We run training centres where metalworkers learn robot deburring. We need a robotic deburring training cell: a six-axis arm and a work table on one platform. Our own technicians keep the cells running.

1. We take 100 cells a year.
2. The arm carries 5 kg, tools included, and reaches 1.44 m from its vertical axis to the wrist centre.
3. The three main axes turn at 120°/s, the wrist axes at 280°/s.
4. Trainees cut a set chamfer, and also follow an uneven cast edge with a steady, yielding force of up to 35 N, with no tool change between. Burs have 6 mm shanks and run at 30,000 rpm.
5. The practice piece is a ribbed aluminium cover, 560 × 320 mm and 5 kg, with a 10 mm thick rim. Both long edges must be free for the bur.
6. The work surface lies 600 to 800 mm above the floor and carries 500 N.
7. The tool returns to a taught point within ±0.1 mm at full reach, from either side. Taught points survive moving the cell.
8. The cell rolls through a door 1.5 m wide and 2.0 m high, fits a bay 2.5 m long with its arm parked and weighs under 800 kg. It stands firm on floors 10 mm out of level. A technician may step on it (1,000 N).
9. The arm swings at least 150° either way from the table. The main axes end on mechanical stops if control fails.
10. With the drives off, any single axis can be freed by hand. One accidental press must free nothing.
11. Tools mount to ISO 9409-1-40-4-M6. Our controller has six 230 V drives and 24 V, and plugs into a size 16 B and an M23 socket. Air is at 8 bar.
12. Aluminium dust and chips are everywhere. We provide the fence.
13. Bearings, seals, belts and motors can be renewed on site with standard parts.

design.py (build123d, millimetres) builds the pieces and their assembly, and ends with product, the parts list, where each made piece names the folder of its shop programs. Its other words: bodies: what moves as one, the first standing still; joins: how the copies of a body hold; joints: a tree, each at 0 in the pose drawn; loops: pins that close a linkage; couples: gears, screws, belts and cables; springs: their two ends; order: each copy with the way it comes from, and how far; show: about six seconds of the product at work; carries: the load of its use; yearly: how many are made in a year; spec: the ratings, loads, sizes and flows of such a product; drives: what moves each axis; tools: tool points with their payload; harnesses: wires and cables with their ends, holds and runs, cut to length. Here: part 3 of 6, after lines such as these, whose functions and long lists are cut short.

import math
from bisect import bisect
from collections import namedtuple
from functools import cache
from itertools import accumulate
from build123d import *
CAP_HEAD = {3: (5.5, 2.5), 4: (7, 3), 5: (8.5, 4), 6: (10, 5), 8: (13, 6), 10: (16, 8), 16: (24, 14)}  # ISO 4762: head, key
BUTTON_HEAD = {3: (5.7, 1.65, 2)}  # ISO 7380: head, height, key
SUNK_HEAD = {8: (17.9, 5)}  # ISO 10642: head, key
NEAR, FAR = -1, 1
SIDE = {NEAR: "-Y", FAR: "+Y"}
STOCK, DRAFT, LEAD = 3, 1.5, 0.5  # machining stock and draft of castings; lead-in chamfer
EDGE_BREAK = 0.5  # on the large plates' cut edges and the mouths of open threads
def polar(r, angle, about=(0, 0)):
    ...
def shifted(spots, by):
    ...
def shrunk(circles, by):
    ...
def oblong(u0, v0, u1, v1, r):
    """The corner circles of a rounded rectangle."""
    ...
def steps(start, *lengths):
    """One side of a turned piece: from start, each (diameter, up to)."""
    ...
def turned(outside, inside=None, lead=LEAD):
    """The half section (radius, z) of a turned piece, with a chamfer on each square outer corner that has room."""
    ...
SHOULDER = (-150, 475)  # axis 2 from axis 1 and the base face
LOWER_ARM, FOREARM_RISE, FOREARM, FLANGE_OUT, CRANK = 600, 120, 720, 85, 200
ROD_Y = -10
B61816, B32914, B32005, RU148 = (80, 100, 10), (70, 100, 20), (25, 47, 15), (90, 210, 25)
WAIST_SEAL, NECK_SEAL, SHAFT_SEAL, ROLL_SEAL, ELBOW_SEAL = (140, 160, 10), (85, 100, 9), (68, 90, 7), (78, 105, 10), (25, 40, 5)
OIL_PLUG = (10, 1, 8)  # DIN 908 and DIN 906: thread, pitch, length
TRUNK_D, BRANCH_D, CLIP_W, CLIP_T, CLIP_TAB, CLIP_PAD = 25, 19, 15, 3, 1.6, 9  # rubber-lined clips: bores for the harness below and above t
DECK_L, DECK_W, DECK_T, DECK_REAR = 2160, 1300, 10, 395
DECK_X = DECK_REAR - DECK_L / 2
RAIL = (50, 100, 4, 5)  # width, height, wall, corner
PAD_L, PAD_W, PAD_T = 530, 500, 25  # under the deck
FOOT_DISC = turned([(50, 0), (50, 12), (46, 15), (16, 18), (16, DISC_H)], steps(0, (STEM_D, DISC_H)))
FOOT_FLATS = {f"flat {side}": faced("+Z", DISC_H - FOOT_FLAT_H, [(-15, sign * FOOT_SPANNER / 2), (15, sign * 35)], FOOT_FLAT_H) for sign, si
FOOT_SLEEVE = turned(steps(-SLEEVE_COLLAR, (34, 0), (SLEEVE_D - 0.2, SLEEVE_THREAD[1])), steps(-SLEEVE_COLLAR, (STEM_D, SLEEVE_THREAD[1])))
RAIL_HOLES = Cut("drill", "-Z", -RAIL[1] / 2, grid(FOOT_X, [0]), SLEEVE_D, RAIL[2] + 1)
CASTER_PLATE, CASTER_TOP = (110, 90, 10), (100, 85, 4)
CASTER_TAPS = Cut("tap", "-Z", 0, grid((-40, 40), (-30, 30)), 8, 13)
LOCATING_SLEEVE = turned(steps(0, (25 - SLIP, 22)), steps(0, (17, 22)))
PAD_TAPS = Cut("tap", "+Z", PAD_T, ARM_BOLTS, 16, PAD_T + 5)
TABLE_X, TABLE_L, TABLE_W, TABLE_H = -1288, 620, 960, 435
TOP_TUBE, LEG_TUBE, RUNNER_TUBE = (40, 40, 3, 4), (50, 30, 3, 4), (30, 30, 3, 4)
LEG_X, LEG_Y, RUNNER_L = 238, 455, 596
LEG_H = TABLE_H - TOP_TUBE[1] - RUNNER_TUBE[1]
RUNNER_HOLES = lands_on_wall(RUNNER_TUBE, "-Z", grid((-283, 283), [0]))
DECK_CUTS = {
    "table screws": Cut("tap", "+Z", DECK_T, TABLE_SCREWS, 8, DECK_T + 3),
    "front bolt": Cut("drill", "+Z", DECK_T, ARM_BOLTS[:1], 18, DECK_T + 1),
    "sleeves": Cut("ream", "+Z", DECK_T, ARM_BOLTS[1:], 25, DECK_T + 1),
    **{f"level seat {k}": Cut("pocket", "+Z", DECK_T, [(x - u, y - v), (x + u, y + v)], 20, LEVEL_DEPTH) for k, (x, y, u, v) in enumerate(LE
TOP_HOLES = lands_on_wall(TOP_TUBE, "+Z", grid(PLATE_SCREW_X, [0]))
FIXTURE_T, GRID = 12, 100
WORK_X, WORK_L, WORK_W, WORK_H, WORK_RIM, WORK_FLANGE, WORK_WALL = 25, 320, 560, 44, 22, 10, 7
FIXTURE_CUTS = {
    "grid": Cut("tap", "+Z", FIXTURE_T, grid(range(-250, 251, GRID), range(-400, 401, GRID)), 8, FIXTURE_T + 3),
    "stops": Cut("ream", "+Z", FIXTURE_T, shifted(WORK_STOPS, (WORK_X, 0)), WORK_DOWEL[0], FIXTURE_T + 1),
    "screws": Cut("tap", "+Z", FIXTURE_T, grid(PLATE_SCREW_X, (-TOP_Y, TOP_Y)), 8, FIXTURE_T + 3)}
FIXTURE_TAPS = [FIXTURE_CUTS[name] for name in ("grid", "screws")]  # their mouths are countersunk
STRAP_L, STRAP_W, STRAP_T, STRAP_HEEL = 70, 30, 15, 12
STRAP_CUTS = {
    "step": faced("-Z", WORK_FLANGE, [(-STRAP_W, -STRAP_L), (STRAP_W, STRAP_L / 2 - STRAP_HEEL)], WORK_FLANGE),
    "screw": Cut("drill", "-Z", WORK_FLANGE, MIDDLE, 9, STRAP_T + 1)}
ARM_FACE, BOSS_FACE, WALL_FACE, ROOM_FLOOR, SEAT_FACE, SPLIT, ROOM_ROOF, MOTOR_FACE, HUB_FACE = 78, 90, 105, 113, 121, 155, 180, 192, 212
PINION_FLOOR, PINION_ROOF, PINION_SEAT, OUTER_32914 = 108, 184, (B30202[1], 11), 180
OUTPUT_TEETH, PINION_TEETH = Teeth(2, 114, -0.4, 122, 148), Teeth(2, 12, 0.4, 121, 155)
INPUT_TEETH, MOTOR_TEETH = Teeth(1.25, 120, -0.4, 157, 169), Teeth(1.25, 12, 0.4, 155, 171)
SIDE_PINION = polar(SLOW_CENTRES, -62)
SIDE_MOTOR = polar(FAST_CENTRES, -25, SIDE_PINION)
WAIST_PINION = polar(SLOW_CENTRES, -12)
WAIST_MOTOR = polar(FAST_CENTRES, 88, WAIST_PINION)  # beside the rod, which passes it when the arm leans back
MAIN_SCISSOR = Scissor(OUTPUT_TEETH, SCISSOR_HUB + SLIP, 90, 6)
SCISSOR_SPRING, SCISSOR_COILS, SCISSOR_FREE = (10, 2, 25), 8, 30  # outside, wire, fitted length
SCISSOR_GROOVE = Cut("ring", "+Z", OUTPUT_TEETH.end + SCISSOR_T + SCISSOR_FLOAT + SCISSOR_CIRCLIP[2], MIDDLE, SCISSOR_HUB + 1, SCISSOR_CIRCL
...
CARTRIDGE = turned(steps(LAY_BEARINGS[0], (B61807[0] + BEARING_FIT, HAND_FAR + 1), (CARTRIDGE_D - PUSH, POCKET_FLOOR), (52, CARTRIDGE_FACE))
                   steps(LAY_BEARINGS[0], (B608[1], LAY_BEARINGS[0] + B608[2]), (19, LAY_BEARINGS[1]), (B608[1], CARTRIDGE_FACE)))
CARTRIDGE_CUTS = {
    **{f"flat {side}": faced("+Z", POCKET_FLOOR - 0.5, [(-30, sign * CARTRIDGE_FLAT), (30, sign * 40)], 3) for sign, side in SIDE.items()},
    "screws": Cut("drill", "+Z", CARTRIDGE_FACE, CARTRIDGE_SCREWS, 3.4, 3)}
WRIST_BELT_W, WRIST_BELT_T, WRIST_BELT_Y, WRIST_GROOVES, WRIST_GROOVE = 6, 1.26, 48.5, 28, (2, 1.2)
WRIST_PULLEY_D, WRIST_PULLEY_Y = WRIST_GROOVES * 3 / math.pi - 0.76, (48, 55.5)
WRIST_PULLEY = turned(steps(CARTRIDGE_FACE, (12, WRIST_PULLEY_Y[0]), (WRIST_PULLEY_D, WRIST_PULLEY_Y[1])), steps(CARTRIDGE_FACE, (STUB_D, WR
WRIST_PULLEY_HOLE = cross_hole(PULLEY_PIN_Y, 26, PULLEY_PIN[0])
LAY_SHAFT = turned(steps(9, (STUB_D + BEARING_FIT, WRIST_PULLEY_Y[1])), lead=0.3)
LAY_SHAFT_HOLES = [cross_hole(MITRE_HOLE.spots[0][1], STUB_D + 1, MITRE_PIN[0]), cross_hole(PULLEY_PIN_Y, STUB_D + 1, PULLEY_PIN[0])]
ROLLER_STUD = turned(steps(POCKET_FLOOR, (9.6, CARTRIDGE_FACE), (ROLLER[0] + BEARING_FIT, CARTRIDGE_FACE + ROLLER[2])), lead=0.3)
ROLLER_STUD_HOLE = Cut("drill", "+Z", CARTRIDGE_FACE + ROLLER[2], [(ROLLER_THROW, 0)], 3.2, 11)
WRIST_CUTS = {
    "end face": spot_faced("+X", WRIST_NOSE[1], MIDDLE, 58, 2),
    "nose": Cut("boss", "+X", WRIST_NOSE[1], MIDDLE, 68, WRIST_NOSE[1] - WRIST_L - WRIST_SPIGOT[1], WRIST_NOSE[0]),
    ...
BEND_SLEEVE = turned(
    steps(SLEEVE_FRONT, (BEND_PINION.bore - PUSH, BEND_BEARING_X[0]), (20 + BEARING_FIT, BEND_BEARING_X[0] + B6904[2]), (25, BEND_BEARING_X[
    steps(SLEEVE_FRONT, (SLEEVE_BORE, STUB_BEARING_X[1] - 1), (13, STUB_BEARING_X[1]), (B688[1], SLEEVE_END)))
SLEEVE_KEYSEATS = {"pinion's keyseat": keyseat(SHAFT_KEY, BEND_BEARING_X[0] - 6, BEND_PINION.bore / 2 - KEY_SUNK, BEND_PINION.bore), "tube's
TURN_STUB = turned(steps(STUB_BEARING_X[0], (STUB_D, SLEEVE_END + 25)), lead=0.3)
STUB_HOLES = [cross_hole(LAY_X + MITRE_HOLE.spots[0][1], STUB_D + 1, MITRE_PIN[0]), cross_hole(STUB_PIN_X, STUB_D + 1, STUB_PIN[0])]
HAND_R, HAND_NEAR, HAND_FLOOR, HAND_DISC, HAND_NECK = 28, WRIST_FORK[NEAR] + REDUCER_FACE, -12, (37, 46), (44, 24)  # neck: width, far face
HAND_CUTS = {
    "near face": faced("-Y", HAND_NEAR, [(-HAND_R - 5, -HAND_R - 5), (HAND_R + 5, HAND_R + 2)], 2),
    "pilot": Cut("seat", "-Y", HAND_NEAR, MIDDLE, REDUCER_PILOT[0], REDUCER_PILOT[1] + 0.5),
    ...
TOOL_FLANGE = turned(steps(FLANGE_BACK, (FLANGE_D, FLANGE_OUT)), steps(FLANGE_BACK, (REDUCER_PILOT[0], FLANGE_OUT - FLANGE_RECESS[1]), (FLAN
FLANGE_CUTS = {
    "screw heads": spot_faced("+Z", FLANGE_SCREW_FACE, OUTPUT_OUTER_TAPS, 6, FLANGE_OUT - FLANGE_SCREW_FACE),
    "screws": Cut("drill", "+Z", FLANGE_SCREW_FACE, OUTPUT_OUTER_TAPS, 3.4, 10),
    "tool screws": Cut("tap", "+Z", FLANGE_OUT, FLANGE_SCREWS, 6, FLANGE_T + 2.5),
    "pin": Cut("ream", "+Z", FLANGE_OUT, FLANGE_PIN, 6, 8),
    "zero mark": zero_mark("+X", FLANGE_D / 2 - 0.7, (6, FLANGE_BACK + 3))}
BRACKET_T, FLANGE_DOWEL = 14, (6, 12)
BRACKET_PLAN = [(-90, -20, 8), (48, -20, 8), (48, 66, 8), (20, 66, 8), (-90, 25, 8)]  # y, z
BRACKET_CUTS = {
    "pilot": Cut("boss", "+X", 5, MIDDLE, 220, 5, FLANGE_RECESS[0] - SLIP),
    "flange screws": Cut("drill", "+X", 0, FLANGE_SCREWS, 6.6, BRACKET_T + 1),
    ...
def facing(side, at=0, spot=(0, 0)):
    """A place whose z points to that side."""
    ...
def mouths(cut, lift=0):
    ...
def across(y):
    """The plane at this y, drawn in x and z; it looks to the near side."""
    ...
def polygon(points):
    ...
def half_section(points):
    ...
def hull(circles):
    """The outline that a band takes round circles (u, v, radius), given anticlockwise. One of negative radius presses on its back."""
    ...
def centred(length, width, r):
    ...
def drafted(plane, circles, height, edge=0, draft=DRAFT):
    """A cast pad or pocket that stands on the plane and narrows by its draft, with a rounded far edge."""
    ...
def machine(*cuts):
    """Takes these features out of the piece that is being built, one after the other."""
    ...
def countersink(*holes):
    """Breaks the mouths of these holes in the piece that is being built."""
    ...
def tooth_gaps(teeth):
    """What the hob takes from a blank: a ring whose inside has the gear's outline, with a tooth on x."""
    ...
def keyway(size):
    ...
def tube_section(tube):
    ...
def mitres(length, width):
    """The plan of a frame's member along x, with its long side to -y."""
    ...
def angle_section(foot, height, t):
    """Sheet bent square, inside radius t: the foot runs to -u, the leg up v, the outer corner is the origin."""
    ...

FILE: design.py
def section(x, y0, y1, z0, z1, n, slope):
    """The outline across x. n: 2 an ellipse, 6 nearly square. Both halves lean in from the middle by slope, the draft."""
    y, half, mid, edges = (y0 + y1) / 2, (y1 - y0) / 2, (z0 + z1) / 2, []
    for high in (z1 - mid, z0 - mid):
        lean = min(slope * abs(high), 0.6 * half)
        turns = [k * math.pi / 400 for k in range(401)]
        rise = [abs(math.sin(t)) ** (2 / n) if 0 < k < 400 else 0 for k, t in enumerate(turns)]
        fine = [Vector(x, y + (half - lean * r) * math.copysign(abs(math.cos(t)) ** (2 / n), math.cos(t)), mid + high * r) for t, r in zip(turns, rise)]
        run = [0, *accumulate((b - a).length for a, b in zip(fine, fine[1:]))]
        spots = [(bisect(run, s := run[-1] * k / 12) - 1, s) for k in range(1, 12)]
        points = [fine[0], *(fine[i] + (fine[i + 1] - fine[i]) * ((s - run[i]) / (run[i + 1] - run[i])) for i, s in spots), fine[-1]]
        ways = [Vector(0, -lean, way * high).normalized() * (run[-1] / 12) for way in (1, -1)]
        edges.append(Edge.make_spline(points, ways, parameters=list(range(13)), scale=False))
    return Wire(edges)


def rounded(row, depth, how):
    """Rows that close an end over depth: a barrel about "y" or "z", or "flat" with an edge of that radius."""
    x, y0, y1, z0, z1, n = row
    y, z, out = (y0 + y1) / 2, (z0 + z1) / 2, []
    for f in (0.12, 0.2, 0.3, 0.4, 0.5, 0.6, 0.7, 0.8, 0.87, 0.93, 0.97, 0.99, 1):
        fy, fz = {"y": (1, f), "z": (f, 1 - (1 - f) ** 4 * 0.3), "flat": (1, 1)}[how]
        edge = abs(depth) * (1 - f) * (how == "flat")
        out.append((x + depth * (1 - math.sqrt(1 - f * f)), y + (y0 - y) * fy + edge, y + (y1 - y) * fy - edge, z + (z0 - z) * fz + edge, z + (z1 - z) * fz - edge, n))
    return out


def even(rows):
    """Rows at even steps, on curves that pass through the given ones and never overshoot them."""
    gaps = [math.hypot(b[0] - a[0], max(abs(v - u) for u, v in zip(a[1:5], b[1:5]))) for a, b in zip(rows, rows[1:])]
    rates = [[(v - u) / h for u, v in zip(a, b)] for a, b, h in zip(rows, rows[1:], gaps)]
    slopes = [rates[0], *([2 * p * q / (p + q) if p * q > 0 else 0 for p, q in zip(a, b)] for a, b in zip(rates, rates[1:])), rates[-1]]
    out, count = [], min(max(round(sum(gaps) / 15), 20), 40)
    for i in range(count):
        s, k = i * sum(gaps) / (count - 1), 0
        while k < len(gaps) - 1 and s > gaps[k]:
            s, k = s - gaps[k], k + 1
        t, h = s / gaps[k], gaps[k]
        out.append([(1 + 2 * t) * (1 - t) ** 2 * a + t * (1 - t) ** 2 * h * p + t * t * (3 - 2 * t) * b + t * t * (t - 1) * h * q for a, b, p, q in zip(rows[k], rows[k + 1], slopes[k], slopes[k + 1])])
    return out


def body(rows, wall=0.0, start=None, end=None, draft=DRAFT, at=Plane.XY):
    """A smooth solid along x through rows (x, y0, y1, z0, z1, n). start, end: (depth, how) closes that end.
    With wall: the room inside, which runs past an open end."""
    rows = [(x, y0 + wall, y1 - wall, z0 + wall, z1 - wall, n) for x, y0, y1, z0, z1, n in rows]
    for way, how in ((1, start), (-1, end)):
        first, rest = (rows[0], rows[1:]) if way > 0 else (rows[-1], rows[-2::-1])
        first = (first[0] + way * (wall if how else -bool(wall)), *first[1:])
        rows = ((rounded(first, way * max(how[0] - wall, 1), how[1]) if how else [first]) + rest)[::way]
    rows = even(rows)
    near = [(rows[max(k - 1, 0)], rows[min(k + 1, len(rows) - 1)]) for k in range(len(rows))]
    steep = [min(math.hypot(1, max(abs(b[1] - a[1]), abs(b[2] - a[2])) / (b[0] - a[0])), 4) for a, b in near]
    return Solid.make_loft([at * section(*row, math.tan(math.radians(draft)) * s) for row, s in zip(rows, steep)])


UPRIGHT = Plane((0, 0, 0), (0, 0, 1), (0, 1, 0))  # for bodies whose rows rise along z


# ---------------------------------------------------------------- platform

def make_deck():
    with BuildPart() as deck:
        with BuildSketch(), Locations((DECK_X, 0)):
            RectangleRounded(DECK_L, DECK_W, 2)
        extrude(amount=DECK_T)
        chamfer(deck.edges().filter_by(Plane.XY), EDGE_BREAK)
        machine(*DECK_CUTS.values())
    return deck.part


def make_side_rail():
    with BuildPart() as rail:
        extrude(Plane.YZ * tube_section(RAIL), DECK_L / 2, both=True)
        extrude(mitres(DECK_L, RAIL[0]), RAIL[1], both=True, mode=Mode.INTERSECT)
        machine(RAIL_HOLES)
    return rail.part


def make_end_rail():
    with BuildPart() as rail:
        extrude(Plane.YZ * tube_section(RAIL), DECK_W / 2, both=True)
        extrude(mitres(DECK_W, RAIL[0]), RAIL[1], both=True, mode=Mode.INTERSECT)
    return rail.part


def make_cross_member():
    with BuildPart() as member:
        extrude(Plane.YZ * tube_section(RAIL), DECK_W / 2 - RAIL[0], both=True)
    return member.part


def make_arm_pad():
    with BuildPart() as pad:
        with BuildSketch():
            RectangleRounded(PAD_L, PAD_W, 10)
        extrude(amount=PAD_T)
        chamfer(pad.edges().filter_by(Plane.XY), EDGE_BREAK)
        machine(PAD_TAPS)
    return pad.part


def make_caster_plate():
    with BuildPart() as plate:
        with BuildSketch():
            RectangleRounded(*CASTER_PLATE[:2], 6)
        extrude(amount=CASTER_PLATE[2])
        machine(CASTER_TAPS)
    return plate.part


def round_piece(outline, *cuts):
    """A piece that is turned about z, with its drilled and milled features."""
    with BuildPart() as piece:
        revolve(half_section(outline), Axis.Z)
        machine(*cuts)
    return piece.part


def make_foot_sleeve():
    return round_piece(FOOT_SLEEVE)


def make_foot_disc():
    return round_piece(FOOT_DISC, *FOOT_FLATS.values())


def make_locating_sleeve():
    return round_piece(LOCATING_SLEEVE)


# ---------------------------------------------------------------- table and work

def make_runner():
    with BuildPart() as runner:
        extrude(Plane.YZ * tube_section(RUNNER_TUBE), RUNNER_L / 2, both=True)
        machine(*RUNNER_HOLES)
    return runner.part


def make_leg():
    with BuildPart() as leg:
        extrude(tube_section(LEG_TUBE), LEG_H)
    return leg.part


def make_top_side():
    with BuildPart() as rail:
        extrude(Plane.YZ * tube_section(TOP_TUBE), TABLE_L / 2, both=True)
        extrude(mitres(TABLE_L, TOP_TUBE[0]), TOP_TUBE[1], both=True, mode=Mode.INTERSECT)
        machine(*TOP_HOLES)
    return rail.part


def make_top_end():
    with BuildPart() as rail:
        extrude(Plane.YZ * tube_section(TOP_TUBE), TABLE_W / 2, both=True)
        extrude(mitres(TABLE_W, TOP_TUBE[0]), TOP_TUBE[1], both=True, mode=Mode.INTERSECT)
    return rail.part


def make_fixture_plate():
    with BuildPart() as plate:
        with BuildSketch():
            RectangleRounded(TABLE_L, TABLE_W, 3)
        extrude(amount=FIXTURE_T)
        chamfer(plate.edges().filter_by(Plane.XY), EDGE_BREAK)
        machine(*FIXTURE_CUTS.values())
        countersink(*FIXTURE_TAPS)
    return plate.part

def make_clamp_strap():
    with BuildPart() as strap:
        with BuildSketch():
            RectangleRounded(STRAP_W, STRAP_L, 4)
        extrude(amount=WORK_FLANGE + STRAP_T)
        machine(*STRAP_CUTS.values())
    return strap.part


# ---------------------------------------------------------------- base

BASE_FLOOR, BASE_BACK = Plane.XY.offset(-STOCK), Plane.YZ.offset(BASE_REAR + STOCK)
BOX_PLAN = oblong(BOX_FRONT, -BOX_W / 2, BASE_REAR + 40, BOX_W / 2, 26)
DOG_PLAN = shifted(centred(*DOG_POCKET, 4), (STOP_R, 0))


@cache
def base_skin():
    with BuildPart() as base:
        add(drafted(BASE_FLOOR, BASE_PLAN, BASE_H + STOCK, 14))
        add(drafted(BASE_FLOOR, BASE_LUGS, BASE_FOOT + STOCK + 2, 5))
        add(drafted(BASE_FLOOR, BOX_PLAN, BOX_H + STOCK, 12))
        split(bisect_by=BASE_BACK, keep=Keep.BOTTOM)
        add(drafted(Plane.XY.offset(BASE_H - 1), [(0, 0, WAIST_SEAL[0] / 2 + STOCK + 1)], HUB_RIM_Z + STOCK + 1 - BASE_H))
        add(drafted(Plane.XY.offset(BASE_H), shifted(centred(*(size - 2 * STOCK for size in DOG_POCKET), 5), (STOP_R, 0)), DOG_Z + STOCK - BASE_H, 3), mode=Mode.SUBTRACT)
        add(drafted(Plane.XY.offset(BASE_H + 1), shrunk(BASE_NOTCH, -2), BASE_FOOT + 1 - BASE_H, 3), mode=Mode.SUBTRACT)
    return base.part


@cache
def base_casting():
    with BuildPart() as room:
        add(drafted(BASE_FLOOR, shrunk(BASE_PLAN, BASE_WALL), BASE_H + STOCK - BASE_ROOF, 6))
        add(drafted(BASE_FLOOR, shrunk(BOX_PLAN, BASE_WALL), BOX_H + STOCK - BASE_WALL, 6))
        split(bisect_by=Plane.YZ.offset(BASE_REAR - BOX_FRAME), keep=Keep.BOTTOM)
        add(drafted(Plane.XY.offset(BASE_H), shrunk(BASE_NOTCH, -BASE_WALL - 2), -BASE_H - 10), mode=Mode.SUBTRACT)
        add(drafted(Plane.XY.offset(BASE_H), [(0, 0, 72)], BASE_BOSS_Z - STOCK - BASE_H), mode=Mode.SUBTRACT)
        add(drafted(Plane.XY.offset(BASE_H), shrunk(DOG_PLAN, -BASE_WALL - 2), DOG_Z - 8 - BASE_H, 5), mode=Mode.SUBTRACT)
        for spot in BASE_CUTS["dog cover"].spots:
            add(drafted(Plane.XY.offset(BASE_H), [(*spot, 10)], -29, 3), mode=Mode.SUBTRACT)
        add(drafted(Plane.XY.offset(BASE_H), [(*BASE_CLIP, 13)], CLIP_Z - STOCK - BASE_H), mode=Mode.SUBTRACT)
        for spot in LIFTING_EYES:
            add(drafted(Plane.XY.offset(BASE_H), [(*spot, 14)], -34, 3), mode=Mode.SUBTRACT)
        for post in BASE_POSTS:
            add(drafted(Plane.XY.offset(BASE_H), [(*post, 17)], BASE_MOUNT_Z - STOCK - BASE_H), mode=Mode.SUBTRACT)
        for angle in (45, 90, 135, 225, 270, 315):  # ribs
            add(drafted(Plane.XY.offset(BASE_H), [(*polar(60, angle), 5), (*polar(270, angle), 5)], -30, 3), mode=Mode.SUBTRACT)
    with BuildPart() as base:
        add(base_skin())
        add(room.part, mode=Mode.SUBTRACT)
        extrude(BASE_BACK * hull(shifted(centred(WINDOW_W, WINDOW_H, 8), (0, WINDOW_Z))), -BOX_FRAME - STOCK - 1, mode=Mode.SUBTRACT)
        add(drafted(Plane.XY.offset(BASE_BOSS_Z - 10), [(0, 0, 40)], 70), mode=Mode.SUBTRACT)
        add(drafted(Plane.XY.offset(BOX_H + 1), shifted(centred(*HATCH_WINDOW, 10), HATCH_AT), -BASE_WALL - 3), mode=Mode.SUBTRACT)
    return base.part


def make_base():
    with BuildPart() as base:
        add(base_casting())
        machine(*BASE_CUTS.values())
        countersink(BASE_CUTS["lifting eyes"])
    return base.part


def make_waist_hub():
    return round_piece(WAIST_HUB, WAIST_HUB_HOLES)


def make_stop_dog():
    with BuildPart() as dog:
        with BuildSketch():
            Rectangle(*DOG[:2])
        extrude(amount=DOG[2])
        machine(*DOG_CUTS.values())
    return dog.part


def make_dog_cover():
    with BuildPart() as cover:
        with BuildSketch():
            RectangleRounded(*DOG_COVER[:2], 10)
            SlotOverall(*DOG_SLOT[::-1], rotation=90, mode=Mode.SUBTRACT)
        extrude(amount=DOG_COVER[2])
        with Locations(mouths(DOG_COVER_HOLES)):
            CounterSinkHole(DOG_COVER_HOLES.d / 2, SUNK_HEAD[8][0] / 2, counter_sink_angle=90)
    return cover.part


def make_cable_drum():
    first, last, height = DRUM_WINDOW
    with BuildPart() as drum:
        revolve(half_section(DRUM), Axis.Z)
        extrude(polygon([(0, 0), *[polar(2 * DRUM_R, LOOP_INNER[1] + angle) for angle in (first, last)]]), height, mode=Mode.SUBTRACT)
        with BuildSketch(Plane.XY.offset(CLIP_Z)), Locations(DRUM_CLIP):
            Circle(CLIP_PAD)
        extrude(amount=28)
        machine(*DRUM_CUTS.values())
    return drum.part


def make_drum_plate():
    with BuildPart() as plate:
        with BuildSketch():
            add(hull(DRUM_PLATE_PLAN))
            Circle(DRUM_PLATE_HOLE / 2, mode=Mode.SUBTRACT)
            with Locations(DRUM_PLATE_SCREWS):
                Circle(6.6 / 2, mode=Mode.SUBTRACT)
        extrude(amount=DRUM_PLATE_T)
        machine(DRUM_PLATE_HOLES)
    return plate.part


def make_glide_plate():
    with BuildPart() as plate:
        with BuildSketch():
            Circle(GLIDE_R)
            with Locations(GLIDE_FLATS):
                RectangleRounded(2 * GLIDE_R, 2 * GLIDE_R, 10, align=Align.MIN, mode=Mode.INTERSECT)
        extrude(amount=GLIDE_T)
    return plate.part


def make_hatch():
    with BuildPart() as hatch:
        with BuildSketch():
            RectangleRounded(*HATCH[:2], 10)
            with Locations(HATCH_SCREWS):
                Circle(5.5 / 2, mode=Mode.SUBTRACT)
        extrude(amount=HATCH[2])
    return hatch.part


def make_connector_panel():
    with BuildPart() as panel:
        with BuildSketch(Plane.YZ):
            with Locations((0, WINDOW_Z)):
                RectangleRounded(PANEL_W, PANEL_H, 8)
            with Locations(POWER_AT):
                RectangleRounded(*POWER_WINDOW, 2, mode=Mode.SUBTRACT)
            with Locations(PANEL_SCREWS):
                Circle(6.6 / 2, mode=Mode.SUBTRACT)
            with Locations(shifted(BUTTONS, BRAKE_BOARD_AT)):
                Circle(BUTTON_HOLE / 2, mode=Mode.SUBTRACT)
        extrude(amount=PANEL_T)
        machine(*PANEL_CUTS.values())
    return panel.part


def make_button_guard():
    with BuildPart() as guard:
        with BuildSketch():
            add(hull(GUARD_PLAN))
            add(hull(GUARD_SLOT), mode=Mode.SUBTRACT)
            with Locations(ENABLE_BUTTON):
                Circle(GUARD_WELL / 2, mode=Mode.SUBTRACT)
        extrude(amount=GUARD_T)
        machine(GUARD_HOLES)
    return guard.part


def make_board_tray():
    with BuildPart() as tray:
        extrude(Plane.XZ * angle_section(TRAY_L, TRAY_LIP, TRAY_T), TRAY_W / 2, both=True)
        with BuildSketch(), Locations((-TRAY_L, 0)):
            Rectangle(*TRAY_WING, align=Align.MIN)
        extrude(amount=TRAY_T)
        machine(*TRAY_CUTS.values())
    return tray.part


def bare_board(size, holes):
    with BuildPart() as board:
        with BuildSketch():
            Rectangle(*size)
            with Locations(holes):
                Circle(3.2 / 2, mode=Mode.SUBTRACT)
        extrude(amount=BOARD_T)
    return board.part


def make_measurement_board():
    return bare_board(MEASURING_BOARD, MEASURING_BOARD_HOLES)


def make_brake_board():
    return bare_board(BRAKE_BOARD, BRAKE_BOARD_HOLES)


# ---------------------------------------------------------------- turning frame

@cache
def waist_room():
    """The waist's gear room, with the bosses that hang from its roof."""
    roof = Plane.XY.offset(FRAME_TOP)
    with BuildPart() as room:
        add(drafted(Plane.XY.offset(WAIST_SPLIT - STOCK - 1), shrunk(WAIST_PLAN, RIM - 1), ROOM_ROOF - SEAT_FACE + STOCK + 2, 5))
        add(drafted(roof, [(*WAIST_PINION, 29)], PINION_ROOF - PINION_SEAT[1] - STOCK - MOTOR_FACE), mode=Mode.SUBTRACT)
        add(drafted(roof, [(0, 0, 59)], -16), mode=Mode.SUBTRACT)
        add(drafted(roof.offset(-20), [(0, 0, 43.5)], 25))
    return room.part


@cache
def frame_casting():
    plan, pinion = shifted(SIDE_PLAN, SHOULDER), shifted([SIDE_PINION], SHOULDER)[0]
    lug = shifted([(0, SPRING_LOW, LUG_R), (-14, CASE_R - 12, 10), (14, CASE_R - 12, 10)], SHOULDER)
    with BuildPart() as upright:
        add(drafted(across(-ROOM_FLOOR - 2), shrunk(plan, -1), SPLIT + STOCK - ROOM_FLOOR - 2))
        add(drafted(across(-ROOM_FLOOR - 2), shrunk(plan, -1), WALL_FACE - ROOM_FLOOR - 2, 8))
        add(drafted(across(-LUG_IN), lug, LUG_OUT - LUG_IN))
        add(drafted(across(-LUG_IN), shifted(oblong(-8, SPRING_LOW + 4, TOOLING_RIB, SPRING_LOW + LUG_R + 0.5, 4), SHOULDER), LUG_FACE + 2 - LUG_IN))
    with BuildPart() as gear_room:
        add(drafted(across(-SPLIT - STOCK - 1), shrunk(plan, RIM - 1), ROOM_FLOOR - SPLIT - STOCK - 1, 5))
        add(drafted(across(-WALL_FACE), [(*SHOULDER, 72)], SEAT_FACE + STOCK - WALL_FACE), mode=Mode.SUBTRACT)
        add(drafted(across(-WALL_FACE), [(*pinion, 29)], PINION_FLOOR + PINION_SEAT[1] + STOCK - WALL_FACE), mode=Mode.SUBTRACT)
        add(drafted(across(-SPLIT), [(*SHOULDER, 43)], ARM_FACE - SPLIT))
    with BuildPart() as gap:
        extrude(Plane.XZ * polygon(NECK_GAP), WALL_FACE + 1, both=True)
        fillet([e for e in gap.edges() if NECK_GAP[0][1] + 1 < e.center().Z < NECK_GAP[1][1] - 1 and e.center().X < 0], NECK_FILLET)
    with BuildPart() as frame:
        add(body(NECK_ROWS, at=UPRIGHT))
        add(gap.part, mode=Mode.SUBTRACT)
        add(drafted(Plane.XY.offset(WAIST_SPLIT - STOCK), WAIST_PLAN, FRAME_TOP - 1 - WAIST_SPLIT + STOCK, 14, 0))
        add(drafted(Plane.XY.offset(FRAME_TOP - 16), [(*WAIST_MOTOR, MOTOR_LOBE_R - 1)], 16 + STOCK))
        for spot in FRAME_MOUNTS:
            add(drafted(Plane.XY.offset(FRAME_TOP - 8), [(*spot, 14)], 8))
        add([upright.part, upright.part.mirror(Plane.XZ)])
        for sign in SIDE:
            add(drafted(across(sign * ROOM_FLOOR), [(*SHOULDER, 72)], sign * (ROOM_FLOOR - BOSS_FACE + STOCK * (sign == NEAR))))
            add(drafted(across(sign * ROOM_FLOOR), [(*pinion, 29)], sign * 14, 4))
            front, rear = sorted(sign * x for x in SHELF_ENDS)
            add(drafted(across(WALL_FACE + 1), shifted(oblong(front, SHELF_Z - SHELF_H, rear, SHELF_Z, 4), SHOULDER), WALL_FACE + 1 - SHELF_Y, draft=0))
        add(drafted(across(ROOM_FLOOR), [FRAME_HORN], ROOM_FLOOR - HORN_CLIP.spots[0][0]))
        add(drafted(Plane.YZ.offset(HORN_CLIP.at), [(*HORN_CLIP.spots[0], CLIP_PAD)], -2 * FRAME_HORN[2] - 1, draft=0))
        add(drafted(Plane.XY.offset(FRAME_TOP - 8), [(*spot, 10) for spot in DRUM_PLATE_SCREWS], DRUM_TOP + STOCK + 8 - FRAME_TOP))
        add(drafted(Plane.YZ.offset(LOBE_X + 1), [(SUMP[1], OIL_LEVEL, OIL_PLUG[0])], -RIM, draft=0))
        add([gear_room.part, gear_room.part.mirror(Plane.XZ), waist_room()], mode=Mode.SUBTRACT)
    return frame.part


def make_frame():
    with BuildPart() as frame:
        add(frame_casting())
        machine(*FRAME_CUTS.values())
    return frame.part


LID_JOINT, COVER_JOINT = Plane.XY.offset(WAIST_SPLIT + STOCK), across(STOCK - SPLIT)


@cache
def waist_lid_skin():
    with BuildPart() as lid:
        add(drafted(LID_JOINT, WAIST_PLAN, LID_UNDERSIDE - WAIST_SPLIT - STOCK, 6))
        add(drafted(Plane.XY.offset(LID_UNDERSIDE + 1), [(0, 0, 131)], LID_Z - LID_UNDERSIDE - 1, 4, 35))
        add(drafted(LID_JOINT, [(-STOP_R, 0, STOP_LUG[0] + 1), (-126, 0, 26)], LID_Z - WAIST_SPLIT - STOCK))  # meets the dog's dowel
    return lid.part


@cache
def waist_lid_casting():
    with BuildPart() as lid:
        add(waist_lid_skin())
        add(drafted(LID_JOINT, [(0, 0, RU148[1] / 2 - STOCK)], -RU148[2]), mode=Mode.SUBTRACT)
        add(drafted(LID_JOINT, [(0, 0, SEAL_SHOULDER_D / 2 - STOCK + 1)], -50), mode=Mode.SUBTRACT)
    return lid.part


def make_waist_lid():
    with BuildPart() as lid:
        add(waist_lid_casting())
        machine(*LID_CUTS.values())
    return lid.part


@cache
def gear_cover_skin():
    dome = [(SPLIT - STOCK, 0, 0, 0), *COVER_DOME]
    root, face, edge = COVER_HUB
    with BuildPart() as cover:
        loft([across(-level) * hull([(u, v, r - by) for (u, v, r), by in zip(SIDE_PLAN, drawn_in)]) for level, *drawn_in in dome])
        add(drafted(across(-ROOM_ROOF), [(0, 0, root)], HUB_FACE - ROOM_ROOF, edge, math.degrees(math.atan2(root - face, HUB_FACE - ROOM_ROOF))))
        add(drafted(across(-ROOM_ROOF), [(*SIDE_PINION, 30)], MOTOR_FACE - 0.5 - ROOM_ROOF, 2, 10))
        add(drafted(across(-ROOM_ROOF), [(*SIDE_MOTOR, MOTOR_LOBE_R - 2.3)], MOTOR_FACE + STOCK - ROOM_ROOF))
    return cover.part


@cache
def gear_cover_casting():
    crown = across(-COVER_DOME[-1][0])
    with BuildPart() as room:
        loft([across(-level) * hull([(u, v, r - RIM - by) for (u, v, r), by in zip(SIDE_PLAN, drawn_in)]) for level, *drawn_in in ((SPLIT - STOCK - 1, 0, 0, 0), (ROOM_ROOF, 16, 4, 4))], ruled=True)
        add(drafted(crown, [(0, 0, 60)], OUTER_32914 - STOCK - COVER_DOME[-1][0]), mode=Mode.SUBTRACT)
        add(drafted(crown, [(*SIDE_PINION, 29)], PINION_ROOF - PINION_SEAT[1] - STOCK - COVER_DOME[-1][0]), mode=Mode.SUBTRACT)
        for spot in COVER_CUTS["motor screws"].spots:
            add(drafted(crown, [(*spot, 9)], INPUT_TEETH.end + 2 - COVER_DOME[-1][0]), mode=Mode.SUBTRACT)
        add(drafted(COVER_JOINT, [(0, 0, 47)], SHAFT_END - SPLIT + STOCK - 1))
    with BuildPart() as cover:
        add(gear_cover_skin())
        add(room.part, mode=Mode.SUBTRACT)
    return cover.part


@cache
def make_near_cover():
    with BuildPart() as cover:
        add(gear_cover_casting())
        machine(*COVER_CUTS.values())
    return cover.part


def make_far_cover():
    with BuildPart() as cover:
        mirror(make_near_cover(), Plane.XZ)
    return cover.part


def make_bearing_carrier():
    return round_piece(CARRIER, CARRIER_TAPS)


def webs(recesses):
    """What the forging dies press out of a wheel's faces."""
    rings = []
    for face, depth, inner, outer in recesses:
        lean = 0.2 * abs(depth)
        groove = half_section([(inner / 2 - lean, face - depth), (inner / 2 + lean, face + depth), (outer / 2 - lean, face + depth), (outer / 2 + lean, face - depth)])
        rings.append(Solid.revolve(groove.fillet_2d(3, groove.vertices()), 360, Axis.Z))
    return rings


def gear(outline, teeth, *cuts, key=None, recesses=()):
    """A turned blank with its hobbed teeth, milled features and broached keyway."""
    with BuildPart() as wheel:
        revolve(half_section(outline), Axis.Z)
        for ring in webs(recesses):
            add(ring, mode=Mode.SUBTRACT)
        machine(*cuts)
        if key:
            extrude(keyway(key), 2 * teeth.end, mode=Mode.SUBTRACT)
        extrude(tooth_gaps(teeth), teeth.end - teeth.start, dir=(0, 0, 1), mode=Mode.SUBTRACT)
    return wheel.part


def make_output_wheel():
    return gear(OUTPUT_WHEEL, OUTPUT_TEETH, *HUB_CUTS.values(), SCISSOR_GROOVE, *scissor_bed(MAIN_SCISSOR), recesses=OUTPUT_WEBS)


def make_waist_wheel():
    return gear(WAIST_WHEEL, OUTPUT_TEETH, WAIST_TAPS, SCISSOR_GROOVE, *scissor_bed(MAIN_SCISSOR), recesses=WAIST_WEBS)


def scissor_gear(scissor, *cuts):
    """A toothed disc, whose bore has a lead-in on both faces."""
    teeth, r = scissor_teeth(scissor), scissor.bore / 2
    disc = [*steps(teeth.start, (tip(teeth), teeth.end)), (r + LEAD, teeth.end), (r, teeth.end - LEAD), (r, teeth.start + LEAD), (r + LEAD, teeth.start)]
    return gear(disc, teeth, *scissor_holes(scissor).values(), *cuts)


def make_scissor_wheel():
    return scissor_gear(MAIN_SCISSOR)


def make_scissor_spring():
    return plain_tube(*SCISSOR_SPRING)


def make_pinion_shaft():
    return gear(PINION_SHAFT, PINION_TEETH, PINION_KEYSEAT)


def make_input_wheel():
    return gear(INPUT_WHEEL, INPUT_TEETH, key=INPUT_KEYWAY)


def make_motor_pinion():
    return gear(MOTOR_PINION, MOTOR_TEETH, MOTOR_PINION_HOLE)


# ---------------------------------------------------------------- lower arm, crank, rod and springs

@cache
def lower_arm_skin():
    with BuildPart() as arm:
        add(body(ARM_ROWS, start=(ARM_HUB_R, "z"), end=(ARM_TOP_R, "z"), at=UPRIGHT))
        for sign in SIDE:
            for height, r, face in ((0, 62, ARM_FACE), (LOWER_ARM, 31, ELBOW_FACE), (SPRING_HIGH, 19, ELBOW_FACE)):
                add(drafted(across(sign * FORK), [(0, height, r)], -sign * (face + STOCK - FORK)))
        add(drafted(across(FORK), [(0, SHOULDER_STOP_R, 18)], FORK - ARM_FACE - STOCK))
    return arm.part


def buffer_seats():
    """The shelves' faces. Each looks to the lever that meets its buffer, and has its x across the arm."""
    hub = CRANK_PLAN[0][2]
    taper = math.degrees(math.asin((hub - EYE_R) / CRANK))
    seats = []
    for pivot, sign, angle, edge in ((0, 1, BUFFER_ANGLE - taper, hub), (LOWER_ARM, -1, BUFFER_ANGLE, EYE_R)):
        x, z = polar(edge + CRANK_BUFFER[2], sign * (angle + 90), polar(BUFFER_LEVER, sign * angle, (0, pivot)))
        out_x, out_z = polar(1, sign * (angle - 90))
        seats.append(Plane((x, BUFFER_Y, z), (0, 1, 0), (out_x, 0, out_z)))
    return seats

@cache
def lower_arm_room():
    with BuildPart() as room:
        add(body(ARM_ROOM_ROWS, ARM_WALL, at=UPRIGHT))
        for sign in SIDE:
            for height, r, fork in ((0, ARM_HUB_R + 2, LOW_FORK), (SPRING_HIGH, 20, FORK)):
                add(drafted(across(sign * ARM_FACE), [(0, height, r)], sign * (ARM_FACE - fork)), mode=Mode.SUBTRACT)
        add(drafted(across(ARM_FACE), [(0, SHOULDER_STOP_R, 18)], ARM_FACE - LOW_FORK - 1), mode=Mode.SUBTRACT)
        add(drafted(Plane.YZ.offset(ARM_EARTH_X), [(*ARM_EARTH, ARM_EARTH_D / 2)], -25, draft=0), mode=Mode.SUBTRACT)
        for trough in (ARM_TROUGH + [(80, 500)], ARM_LOW_TROUGH + [(80, 232)]):
            extrude(Plane.XZ * polygon(shifted(trough, (-ARM_WALL, 0))), ARM_FACE, both=True, mode=Mode.SUBTRACT)
        low_seat, high_seat = buffer_seats()
        add(drafted(high_seat.offset(-BUFFER_SHELF), oblong(-60, -42, 13, 76, 4), 70, draft=0), mode=Mode.SUBTRACT)
        add(drafted(high_seat, BUFFER_POCKET, 70, draft=0))
        add(drafted(across(0), [(0, 0, 44)], ARM_FACE + 2 * STOCK))
        for outline, fork in ((ARM_LOW_FORK, LOW_FORK), (ARM_HIGH_FORK, FORK)):
            extrude(Plane.XZ * polygon(outline), fork, both=True)
        with BuildSketch(Plane.XZ), Locations(ARM_BRIDGES):
            Circle(BRIDGE_D / 2)
        extrude(amount=ARM_FACE, both=True, mode=Mode.SUBTRACT)
        for (_, z), tap in zip(ARM_BRIDGES, ARM_CLIPS.values()):
            add(drafted(Plane.YZ.offset(tap.at), [(*tap.spots[0], CLIP_PAD), (tap.spots[0][0], z, CLIP_PAD)], -BRIDGE_PAD_T, draft=0), mode=Mode.SUBTRACT)
        for width, depth in ((CRANK_BUFFER[1] + 8, BUFFER_SHELF), (BUFFER_RIB, 70)):
            add(drafted(low_seat, oblong(-60, -width / 2, 5, width / 2, 4), -depth, draft=0), mode=Mode.SUBTRACT)
    return room.part


def make_lower_arm():
    with BuildPart() as arm:
        add(lower_arm_skin())
        add(lower_arm_room(), mode=Mode.SUBTRACT)
        machine(*ARM_CUTS.values())
    return arm.part


@cache
def crank_casting():
    with BuildPart() as crank:
        add(drafted(across(CRANK_IN + STOCK), CRANK_PLAN, CRANK_IN + STOCK - CRANK_OUT, 3))
        add(drafted(across(CRANK_OUT + 4), [(0, 0, 34)], ARM_FACE + STOCK + CRANK_OUT + 4))
    return crank.part


def make_crank():
    with BuildPart() as crank:
        add(crank_casting())
        machine(*CRANK_CUTS.values())
    return crank.part


def make_rod_pin():
    return round_piece(ROD_PIN, *ROD_PIN_TAPS.values())


def make_pin_washer():
    return round_piece(PIN_WASHER)


def make_rod_eye():
    with BuildPart() as eye:
        extrude(Plane.XZ * hull(EYE_PLAN), EYE_W / 2, both=True)
        machine(*EYE_CUTS.values())
    return eye.part


def plain_tube(d, wall, length):
    with BuildPart() as tube:
        with BuildSketch():
            Circle(d / 2)
            Circle(d / 2 - wall, mode=Mode.SUBTRACT)
        extrude(amount=length)
    return tube.part


def make_rod_tube():
    return plain_tube(*ROD_TUBE, LOWER_ARM - 2 * EYE_REACH)


def make_balance_spring():
    first_coil = 2 * HOOK_R - SPRING_WIRE / 2
    with BuildPart() as spring:
        with Locations((0, 0, first_coil)):
            add(plain_tube(SPRING_D, SPRING_WIRE, SPRING_L - 2 * first_coil))
        for z, way in ((HOOK_R, 1), (SPRING_L - HOOK_R, -1)):
            with BuildSketch(Plane.XY.offset(z)), Locations((HOOK_R, 0)):
                Circle(SPRING_WIRE / 2)
            revolve(axis=Axis((0, 0, z), (0, way, 0)), revolution_arc=180)
            with BuildSketch(Plane.XY.offset(z)), Locations((-HOOK_R, 0)):
                Circle(SPRING_WIRE / 2 - 0.1)
            extrude(amount=way * HOOK_R)
            split(bisect_by=Plane((0, 0, z - way * HOOK_R), z_dir=(0, 0, way)))
    return spring.part


def make_spring_eye():
    return round_piece(SPRING_EYE)


def make_spring_post():
    return round_piece(SPRING_POST, *POST_CUTS)


def make_spring_pin():
    return round_piece(SPRING_PIN)


# ---------------------------------------------------------------- elbow housing and forearm

@cache
def elbow_room():
    with BuildPart() as room:
        add(drafted(Plane.YZ.offset(CASE_REAR + STOCK + 1), [(*FOREARM_AXIS, 78), (*ROLL_MOTOR, 26)], CASE_FLOOR - CASE_REAR - STOCK - 1, 2))
        add(drafted(Plane.YZ.offset(CASE_REAR + STOCK + 1), shifted(centred(64, 64, 8), ROLL_MOTOR), CASE_FLOOR - CASE_REAR - STOCK - 1, 2))
        with BuildSketch(Plane.YZ), Locations(FOREARM_AXIS):
            Circle(BARREL_CORE / 2)
        extrude(amount=STOCK + 1 - COLLAR_X, both=True)
        for sign in SIDE:
            add(drafted(across(sign * (EAR_FACE + STOCK + 1)), [(0, 0, EAR_CORE / 2 + 1)], sign * (EAR_FACE - EAR_IN + 2 * STOCK)))
    return room.part


@cache
def elbow_skin():
    ledge = oblong(LEDGE_X[0], LEDGE_Z[0], LEDGE_X[1] + 10, LEDGE_Z[1], 6)
    with BuildPart() as ear:
        add(drafted(across(-EAR_WEB), EAR_PLAN, EAR_OUT - EAR_WEB, 6))
        add(drafted(across(-EAR_WEB), [(0, 0, 36)], EAR_FACE + STOCK - EAR_WEB))
        add(drafted(across(-EAR_WEB), [(0, 0, 38)], EAR_IN - EAR_WEB, 3))
        add(drafted(Plane.XZ, ledge, EAR_WEB, draft=0))
        add(drafted(across(-EAR_WEB), ledge, LEDGE_Y - EAR_WEB, 4))
        for web in ([(-84, 144, 6), (-74, 98, 6)], [(44, 144, 6), (40, 84, 6)]):
            add(drafted(Plane.XZ, web, EAR_WEB + 2, draft=0))
    with BuildSketch(Plane.XZ) as tail_side:
        add(polygon([corner[:2] for corner in TAIL_SIDE]))
        for x, z, r in TAIL_SIDE:
            if r:
                fillet(vertices().sort_by_distance((x, z, 0))[0], r)
    with BuildPart() as chin:
        extrude(tail_side.sketch, EAR_IN, both=True)
        extrude(polygon(CHIN_PLAN), FOREARM_RISE, mode=Mode.INTERSECT)
        extrude(Plane.YZ * hull(TAIL_CHIN), CRANK, mode=Mode.INTERSECT)
        add(drafted(Plane.YZ.offset(CASE_REAR - 2), TAIL_CHIN, CASE_FLOOR - CASE_REAR + 2, draft=0))
        extrude(Plane.XZ * polygon(CHIN_RELIEF), EAR_IN, both=True, mode=Mode.SUBTRACT)
    with BuildPart() as tail:
        extrude(tail_side.sketch, EAR_IN, both=True)
        extrude(polygon(TAIL_PLAN), FOREARM_RISE, both=True, mode=Mode.INTERSECT)
        extrude(across(ROD_Y) * polygon(ROD_WAY), TAIL_GAP / 2, both=True, mode=Mode.SUBTRACT)
        extrude(across(ROD_Y + TAIL_GAP / 2) * polygon(TAIL_RELIEF), -TAIL_ROOT_Y, mode=Mode.SUBTRACT)
    with BuildPart() as housing:
        revolve(facing("+X", 0, FOREARM_AXIS) * half_section(BARREL), Axis((0, *FOREARM_AXIS), (1, 0, 0)))
        add(drafted(Plane.YZ.offset(CASE_REAR + STOCK), CASE_PLAN, CASE_FRONT + 1 - CASE_REAR - STOCK, 9, 0))
        add(drafted(Plane.YZ.offset(CASE_FLOOR), shifted(centred(62, 62, 6), ROLL_MOTOR), CASE_FRONT - STOCK - CASE_FLOOR, draft=0))
        add([ear.part, ear.part.mirror(Plane.XZ)])
        add(drafted(across(58), oblong(-100, LEDGE_Z[0] + 3, 30, LEDGE_FACE + STOCK, 3), 60 - LEDGE_Y))
        add([tail.part, chin.part])
        with BuildSketch(Plane.XZ):
            add(hull(TAIL_KEEL))
            with Locations(EAR_FIXTURE[1]):
                Circle(KEEL_HOLE / 2, mode=Mode.SUBTRACT)  # passes the fixture's screw
        extrude(amount=KEEL_W / 2, both=True)
        split(bisect_by=Plane.YX.offset(EAR_PLAN[0][2] - 3.5), keep=Keep.BOTTOM)  # to stand on in the mill
    return housing.part


def make_elbow_housing():
    with BuildPart() as housing:
        add(elbow_skin())
        add(elbow_room(), mode=Mode.SUBTRACT)
        machine(*ELBOW_CUTS.values())
    return housing.part


def make_tail_pin():
    return round_piece(TAIL_PIN, TAIL_PIN_TAP)


def make_tail_bush():
    return round_piece(TAIL_BUSH)


def make_elbow_pin():
    return round_piece(ELBOW_PIN)


def make_cable_guide():
    with BuildPart() as guide:
        extrude(Plane((0, 10 - GUIDE_FOOT, 0), (0, -1, 0), (-1, 0, 0)) * angle_section(GUIDE_FOOT, GUIDE_H, GUIDE_T), GUIDE_W / 2, both=True)
        with Locations(GUIDE_SCREWS):
            Hole(4.5 / 2)
    return guide.part


def hood_form(wall=0):
    """The roll motor's hood, or with its wall the room within; it is open below and behind."""
    with BuildPart() as form:
        with Locations((HOOD_X[1], 0, LEDGE_FACE)):
            Box(HOOD_X[1] - HOOD_X[0] - wall, HOOD_W - 2 * wall, HOOD_TOP - LEDGE_FACE - wall, align=(Align.MAX, Align.CENTER, Align.MIN))
        fillet([e for e in form.edges() if e.center().Z > LEDGE_FACE + 1 and e.center().X < HOOD_X[1] - 1], HOOD_EDGE - wall)
    return form.part


def make_roll_hood():
    outside, room, (x, z, r) = hood_form(), hood_form(HOOD_WALL), HOOD_NOTCH
    with BuildPart() as hood:
        add(outside)
        for (u, v), level in zip(HOOD_SCREWS, (LEDGE_Z[1], LEDGE_FACE)):
            with BuildSketch(Plane.XY.offset(level)):
                add(hull([(u, v, 6), (u, 0.8 * v, 9)]))
                with Locations((u, v)):
                    Circle(4.5 / 2, mode=Mode.SUBTRACT)
            extrude(amount=HOOD_LUG)
        add(room, mode=Mode.SUBTRACT)
        with BuildSketch(Plane.YZ.offset(HOOD_X[0])), Locations(FOREARM_AXIS):
            Circle(BARREL[2][0] + 1)
        extrude(amount=HOOD_EDGE, mode=Mode.SUBTRACT)
        extrude(Plane.XZ * hull([(x, z, r), (x, LEDGE_FACE + HOOD_LUG + r + 1, r)]), HOOD_W, dir=(0, 1, 0), mode=Mode.SUBTRACT)
        with Locations((x + r, 0, LEDGE_FACE)):
            Box(1.5 * r, HOOD_W, HOOD_LUG + r + 1, align=(Align.MAX, Align.MIN, Align.MIN), mode=Mode.SUBTRACT)
    return hood.part


def make_forearm_tube():
    with BuildPart() as tube:
        revolve(facing("+X") * half_section(FOREARM_TUBE), Axis.X)
        machine(*TUBE_CUTS.values())
    return tube.part


def make_equipment_pad():
    with BuildPart() as pad:
        with BuildSketch():
            RectangleRounded(*ARM_PAD[:2], 6)
        extrude(amount=-ARM_PAD[2])
        machine(*ARM_PAD_CUTS.values())
    return pad.part


def make_roll_wheel():
    return gear(ROLL_WHEEL, ROLL_WHEEL_TEETH, *scissor_bed(ROLL_SCISSOR), key=ROLL_KEYWAY)


def make_roll_scissor_wheel():
    return scissor_gear(ROLL_SCISSOR, NUT_RECESS)


def make_roll_pinion():
    return gear(ROLL_PINION, ROLL_PINION_TEETH, ROLL_PINION_TAP, key=GEARMOTOR_KEYWAY)


def make_case_plate():
    with BuildPart() as plate:
        extrude(Plane.YZ.offset(CASE_REAR) * hull(CASE_PLAN), PLATE_T)
        machine(*CASE_PLATE_CUTS.values())
    return plate.part


BELT_JOINT = Plane.YZ.offset(BELT_CASE_X - STOCK)


def from_belt_joint(outline, x, edge=0):
    return drafted(BELT_JOINT, outline, x - BELT_JOINT.origin.X, edge)


@cache
def belt_case_skin():
    with BuildPart() as case:
        add(from_belt_joint(CASE_PLAN, MOTOR_COVER_X, 8))
        add(from_belt_joint(shifted(centred(TOWER_W, TOWER_H, 8), FOREARM_AXIS), TURN_MOTOR_X + STOCK))
    return case.part


@cache
def belt_case_casting():
    with BuildPart() as case:
        add(belt_case_skin())
        add(from_belt_joint([(*FOREARM_AXIS, 75), (*BEND_MOTOR, 29)], MOTOR_PLATE_X - 10, 4), mode=Mode.SUBTRACT)
        add(from_belt_joint([(*FOREARM_AXIS, 27)], TURN_MOTOR_X - 14, 4), mode=Mode.SUBTRACT)
    return case.part


def make_belt_case():
    with BuildPart() as case:
        add(belt_case_casting())
        machine(*BELT_CASE_CUTS.values())
    return case.part


def make_motor_plate():
    with BuildPart() as plate:
        with BuildSketch(Plane.YZ.offset(MOTOR_PLATE_X)):
            add(hull(MOTOR_PLATE_PLAN))
            Circle(MOTOR_PLATE_HOLE / 2, mode=Mode.SUBTRACT)
        extrude(amount=PLATE_T)
        machine(*MOTOR_PLATE_CUTS.values())
    return plate.part


def pulley(outline, d, count, groove, span, *cuts, key=None):
    with BuildPart() as wheel:
        revolve(half_section(outline), Axis.Z)
        with BuildSketch(Plane.XY.offset(span[0])), PolarLocations(d / 2, count):
            SlotOverall(2 * groove[1], groove[0])
        extrude(amount=span[1] - span[0], mode=Mode.SUBTRACT)
        machine(*cuts)
        if key:
            extrude(keyway(key), TURN_MOTOR_X, mode=Mode.SUBTRACT)
    return wheel.part


def make_small_pulley():
    return pulley(SMALL_PULLEY, SMALL_D, SMALL_GROOVES, GROOVE, PULLEY_X, SMALL_PULLEY_TAP, key=GEARMOTOR_KEYWAY)


def make_large_pulley():
    return pulley(LARGE_PULLEY, LARGE_D, LARGE_GROOVES, GROOVE, PULLEY_X, LARGE_PULLEY_TAP, key=PULLEY_KEYWAY)


def make_coupling():
    with BuildPart() as coupling:
        revolve(half_section(COUPLING), Axis.Z)
        extrude(keyway(GEARMOTOR_KEYWAY), TURN_MOTOR_X, mode=Mode.SUBTRACT)
        machine(COUPLING_HOLE, COUPLING_TAP)
    return coupling.part


def make_bend_tube():
    return round_piece(BEND_TUBE, *BEND_TUBE_CUTS.values())


def make_turn_tube():
    return round_piece(TURN_TUBE, *TURN_TUBE_HOLES)


def motor_cover_form(wall=0):
    """The cover's outside, or with its wall the room within."""
    with BuildPart() as form:
        extrude(Plane.XZ * hull(shrunk(MOTOR_COVER_SIDE, wall)), MOTOR_COVER_W, both=True)
        for sign in SIDE:
            split(bisect_by=Plane((MOTOR_COVER_X, sign * (MOTOR_COVER_W / 2 - wall), 0), z_dir=(*polar(1, sign * 89), 0)), keep=Keep.BOTTOM)
        flanks = form.faces().sort_by(Axis.Y)
        fillet(flanks[0].edges() + flanks[-1].edges(), MOTOR_COVER_EDGE - wall)
        split(bisect_by=Plane.YZ.offset(MOTOR_COVER_X))
    return form.part


def motor_cover_notch():
    height, width, depth = MOTOR_COVER_NOTCH
    end = MOTOR_COVER_X + depth - width / 2
    outline = hull([(end - depth, height, width / 2 + depth * math.sin(math.radians(SHUT_OFF))), (end, height, width / 2)])
    return Solid.extrude(Plane.XZ * outline, (0, LEDGE_Y, 0))


def make_motor_cover():
    rim, outside, room = Plane.YZ.offset(MOTOR_COVER_X), motor_cover_form(), motor_cover_form(MOTOR_COVER_WALL)
    with BuildPart() as cover:
        add(outside)
        for y, z in MOTOR_COVER_SCREWS:
            add(drafted(rim, [(y, z, 7), (0.6 * y, z, 11)], MOTOR_COVER_LUG))
        add([room, motor_cover_notch()], mode=Mode.SUBTRACT)
        with BuildSketch(rim), Locations(MOTOR_COVER_SCREWS):
            Circle(4.5 / 2)
        extrude(amount=MOTOR_COVER_LUG, mode=Mode.SUBTRACT)
    return cover.part


# ---------------------------------------------------------------- wrist and tool bracket

@cache
def wrist_casting():
    with BuildPart() as wrist:
        for sign, inside in WRIST_FORK.items():
            extrude(across(inside - sign) * hull(CHEEK_PLAN), WRIST_FACE + 2 - abs(inside), dir=(0, sign, 0))
        with Locations((THROAT - 12, WRIST_FORK[NEAR], 0)):
            Box(CHEEK_END + 12 - THROAT, WRIST_FORK[FAR] - WRIST_FORK[NEAR], WRIST_BODY_H, align=(Align.MIN, Align.MIN, Align.CENTER))
        with BuildSketch(Plane.YZ.offset(CHEEK_END)):
            RectangleRounded(TUBE_D - 10, WRIST_BODY_H, 10)
        extrude(amount=WRIST_L - CHEEK_END)
        flange = steps(WRIST_L - WRIST_FLANGE, (TUBE_D, WRIST_L + 1), (WRIST_SPIGOT[0] + 2, WRIST_L + WRIST_SPIGOT[1] + 1), (WRIST_NOSE[0] + 2, WRIST_NOSE[1] + 1))
        revolve(facing("+X") * half_section(turned(flange, lead=0)), Axis.X)
        fillet([e for e in wrist.edges() if abs(e.center().X - flange[0][1]) < 0.01 and e.length < TUBE_D], 1)
        extrude(hull(oblong(-2 * WRIST_R, WRIST_FORK[NEAR] + 1, THROAT - 1, WRIST_FORK[FAR] - 1, 10)), 2 * WRIST_R, both=True, mode=Mode.SUBTRACT)
    return wrist.part


def make_wrist_housing():
    with BuildPart() as wrist:
        add(wrist_casting())
        machine(*WRIST_CUTS.values())
    return wrist.part


def make_cheek_cover():
    with BuildPart() as cover:
        with BuildSketch():
            add(hull(CHEEK_PLAN))
            with Locations(CHEEK_SCREWS):
                Circle(3.4 / 2, mode=Mode.SUBTRACT)
        extrude(amount=CHEEK_COVER_T)
    return cover.part


@cache
def hand_casting():
    with BuildPart() as hand:
        with BuildSketch(across(HAND_FAR + 1)):
            Circle(HAND_R)
        extrude(amount=HAND_FAR + 2 - HAND_NEAR)
        extrude(hull(oblong(-HAND_NECK[0] / 2, HAND_NEAR, HAND_NECK[0] / 2, HAND_NECK[1], 8)), HAND_DISC[0], dir=(0, 0, 1))
        with BuildSketch(Plane.XY.offset(HAND_DISC[0])):
            Circle(REDUCER_D / 2)
        extrude(amount=HAND_DISC[1] + 1 - HAND_DISC[0])
        add(drafted(across(HAND_FAR + 1), [(0, 0, 20)], HAND_FAR, 3), mode=Mode.SUBTRACT)
    return hand.part


def make_tilt_housing():
    with BuildPart() as hand:
        add(hand_casting())
        machine(*HAND_CUTS.values())
    return hand.part


def make_cartridge():
    return round_piece(CARTRIDGE, *CARTRIDGE_CUTS.values())


def make_lay_shaft():
    return round_piece(LAY_SHAFT, *LAY_SHAFT_HOLES)

def make_wrist_pulley():
    return pulley(WRIST_PULLEY, WRIST_PULLEY_D, WRIST_GROOVES, WRIST_GROOVE, WRIST_PULLEY_Y, WRIST_PULLEY_HOLE)


def make_roller_stud():
    return round_piece(ROLLER_STUD, ROLLER_STUD_HOLE)


def make_bend_sleeve():
    return round_piece(BEND_SLEEVE, *SLEEVE_KEYSEATS.values())


def make_turn_stub():
    return round_piece(TURN_STUB, *STUB_HOLES)


def make_tool_flange():
    return round_piece(TOOL_FLANGE, *FLANGE_CUTS.values())


def make_tool_bracket():
    with BuildPart() as bracket:
        extrude(Plane.YZ.offset(-BRACKET_T) * hull(BRACKET_PLAN), BRACKET_T + BRACKET_CUTS["pilot"].depth)
        machine(*BRACKET_CUTS.values())
    return bracket.part


# ---------------------------------------------------------------- bought parts

@cache
def cap_screw(d, length):
    head, key = CAP_HEAD[d]
    with BuildPart() as screw:
        revolve(half_section([(0, -length), (d / 2 - 0.5, -length), (d / 2, 0.5 - length), (d / 2, 0), (head / 2, 0), (head / 2, 0.9 * d), (head / 2 - 0.1 * d, d), (0, d)]), Axis.Z)
        with BuildSketch(Plane.XY.offset(d)):
            RegularPolygon(key / 2, 6, major_radius=False)
        extrude(amount=-0.55 * d, mode=Mode.SUBTRACT)
    return screw.part


@cache
def button_screw(d, length):
    head, height, key = BUTTON_HEAD[d]
    with BuildPart() as screw:
        with BuildSketch(Plane.XZ):
            with BuildLine():
                Polyline((0.6 * key, height), (0, height), (0, -length), (d / 2, -length), (d / 2, 0), (head / 2, 0), (head / 2, 0.2 * height))
                RadiusArc((0.6 * key, height), (head / 2, 0.2 * height), 0.6 * head)
            make_face()
        revolve(axis=Axis.Z)
        with BuildSketch(Plane.XY.offset(height)):
            RegularPolygon(key / 2, 6, major_radius=False)
        extrude(amount=-0.65 * height, mode=Mode.SUBTRACT)
    return screw.part
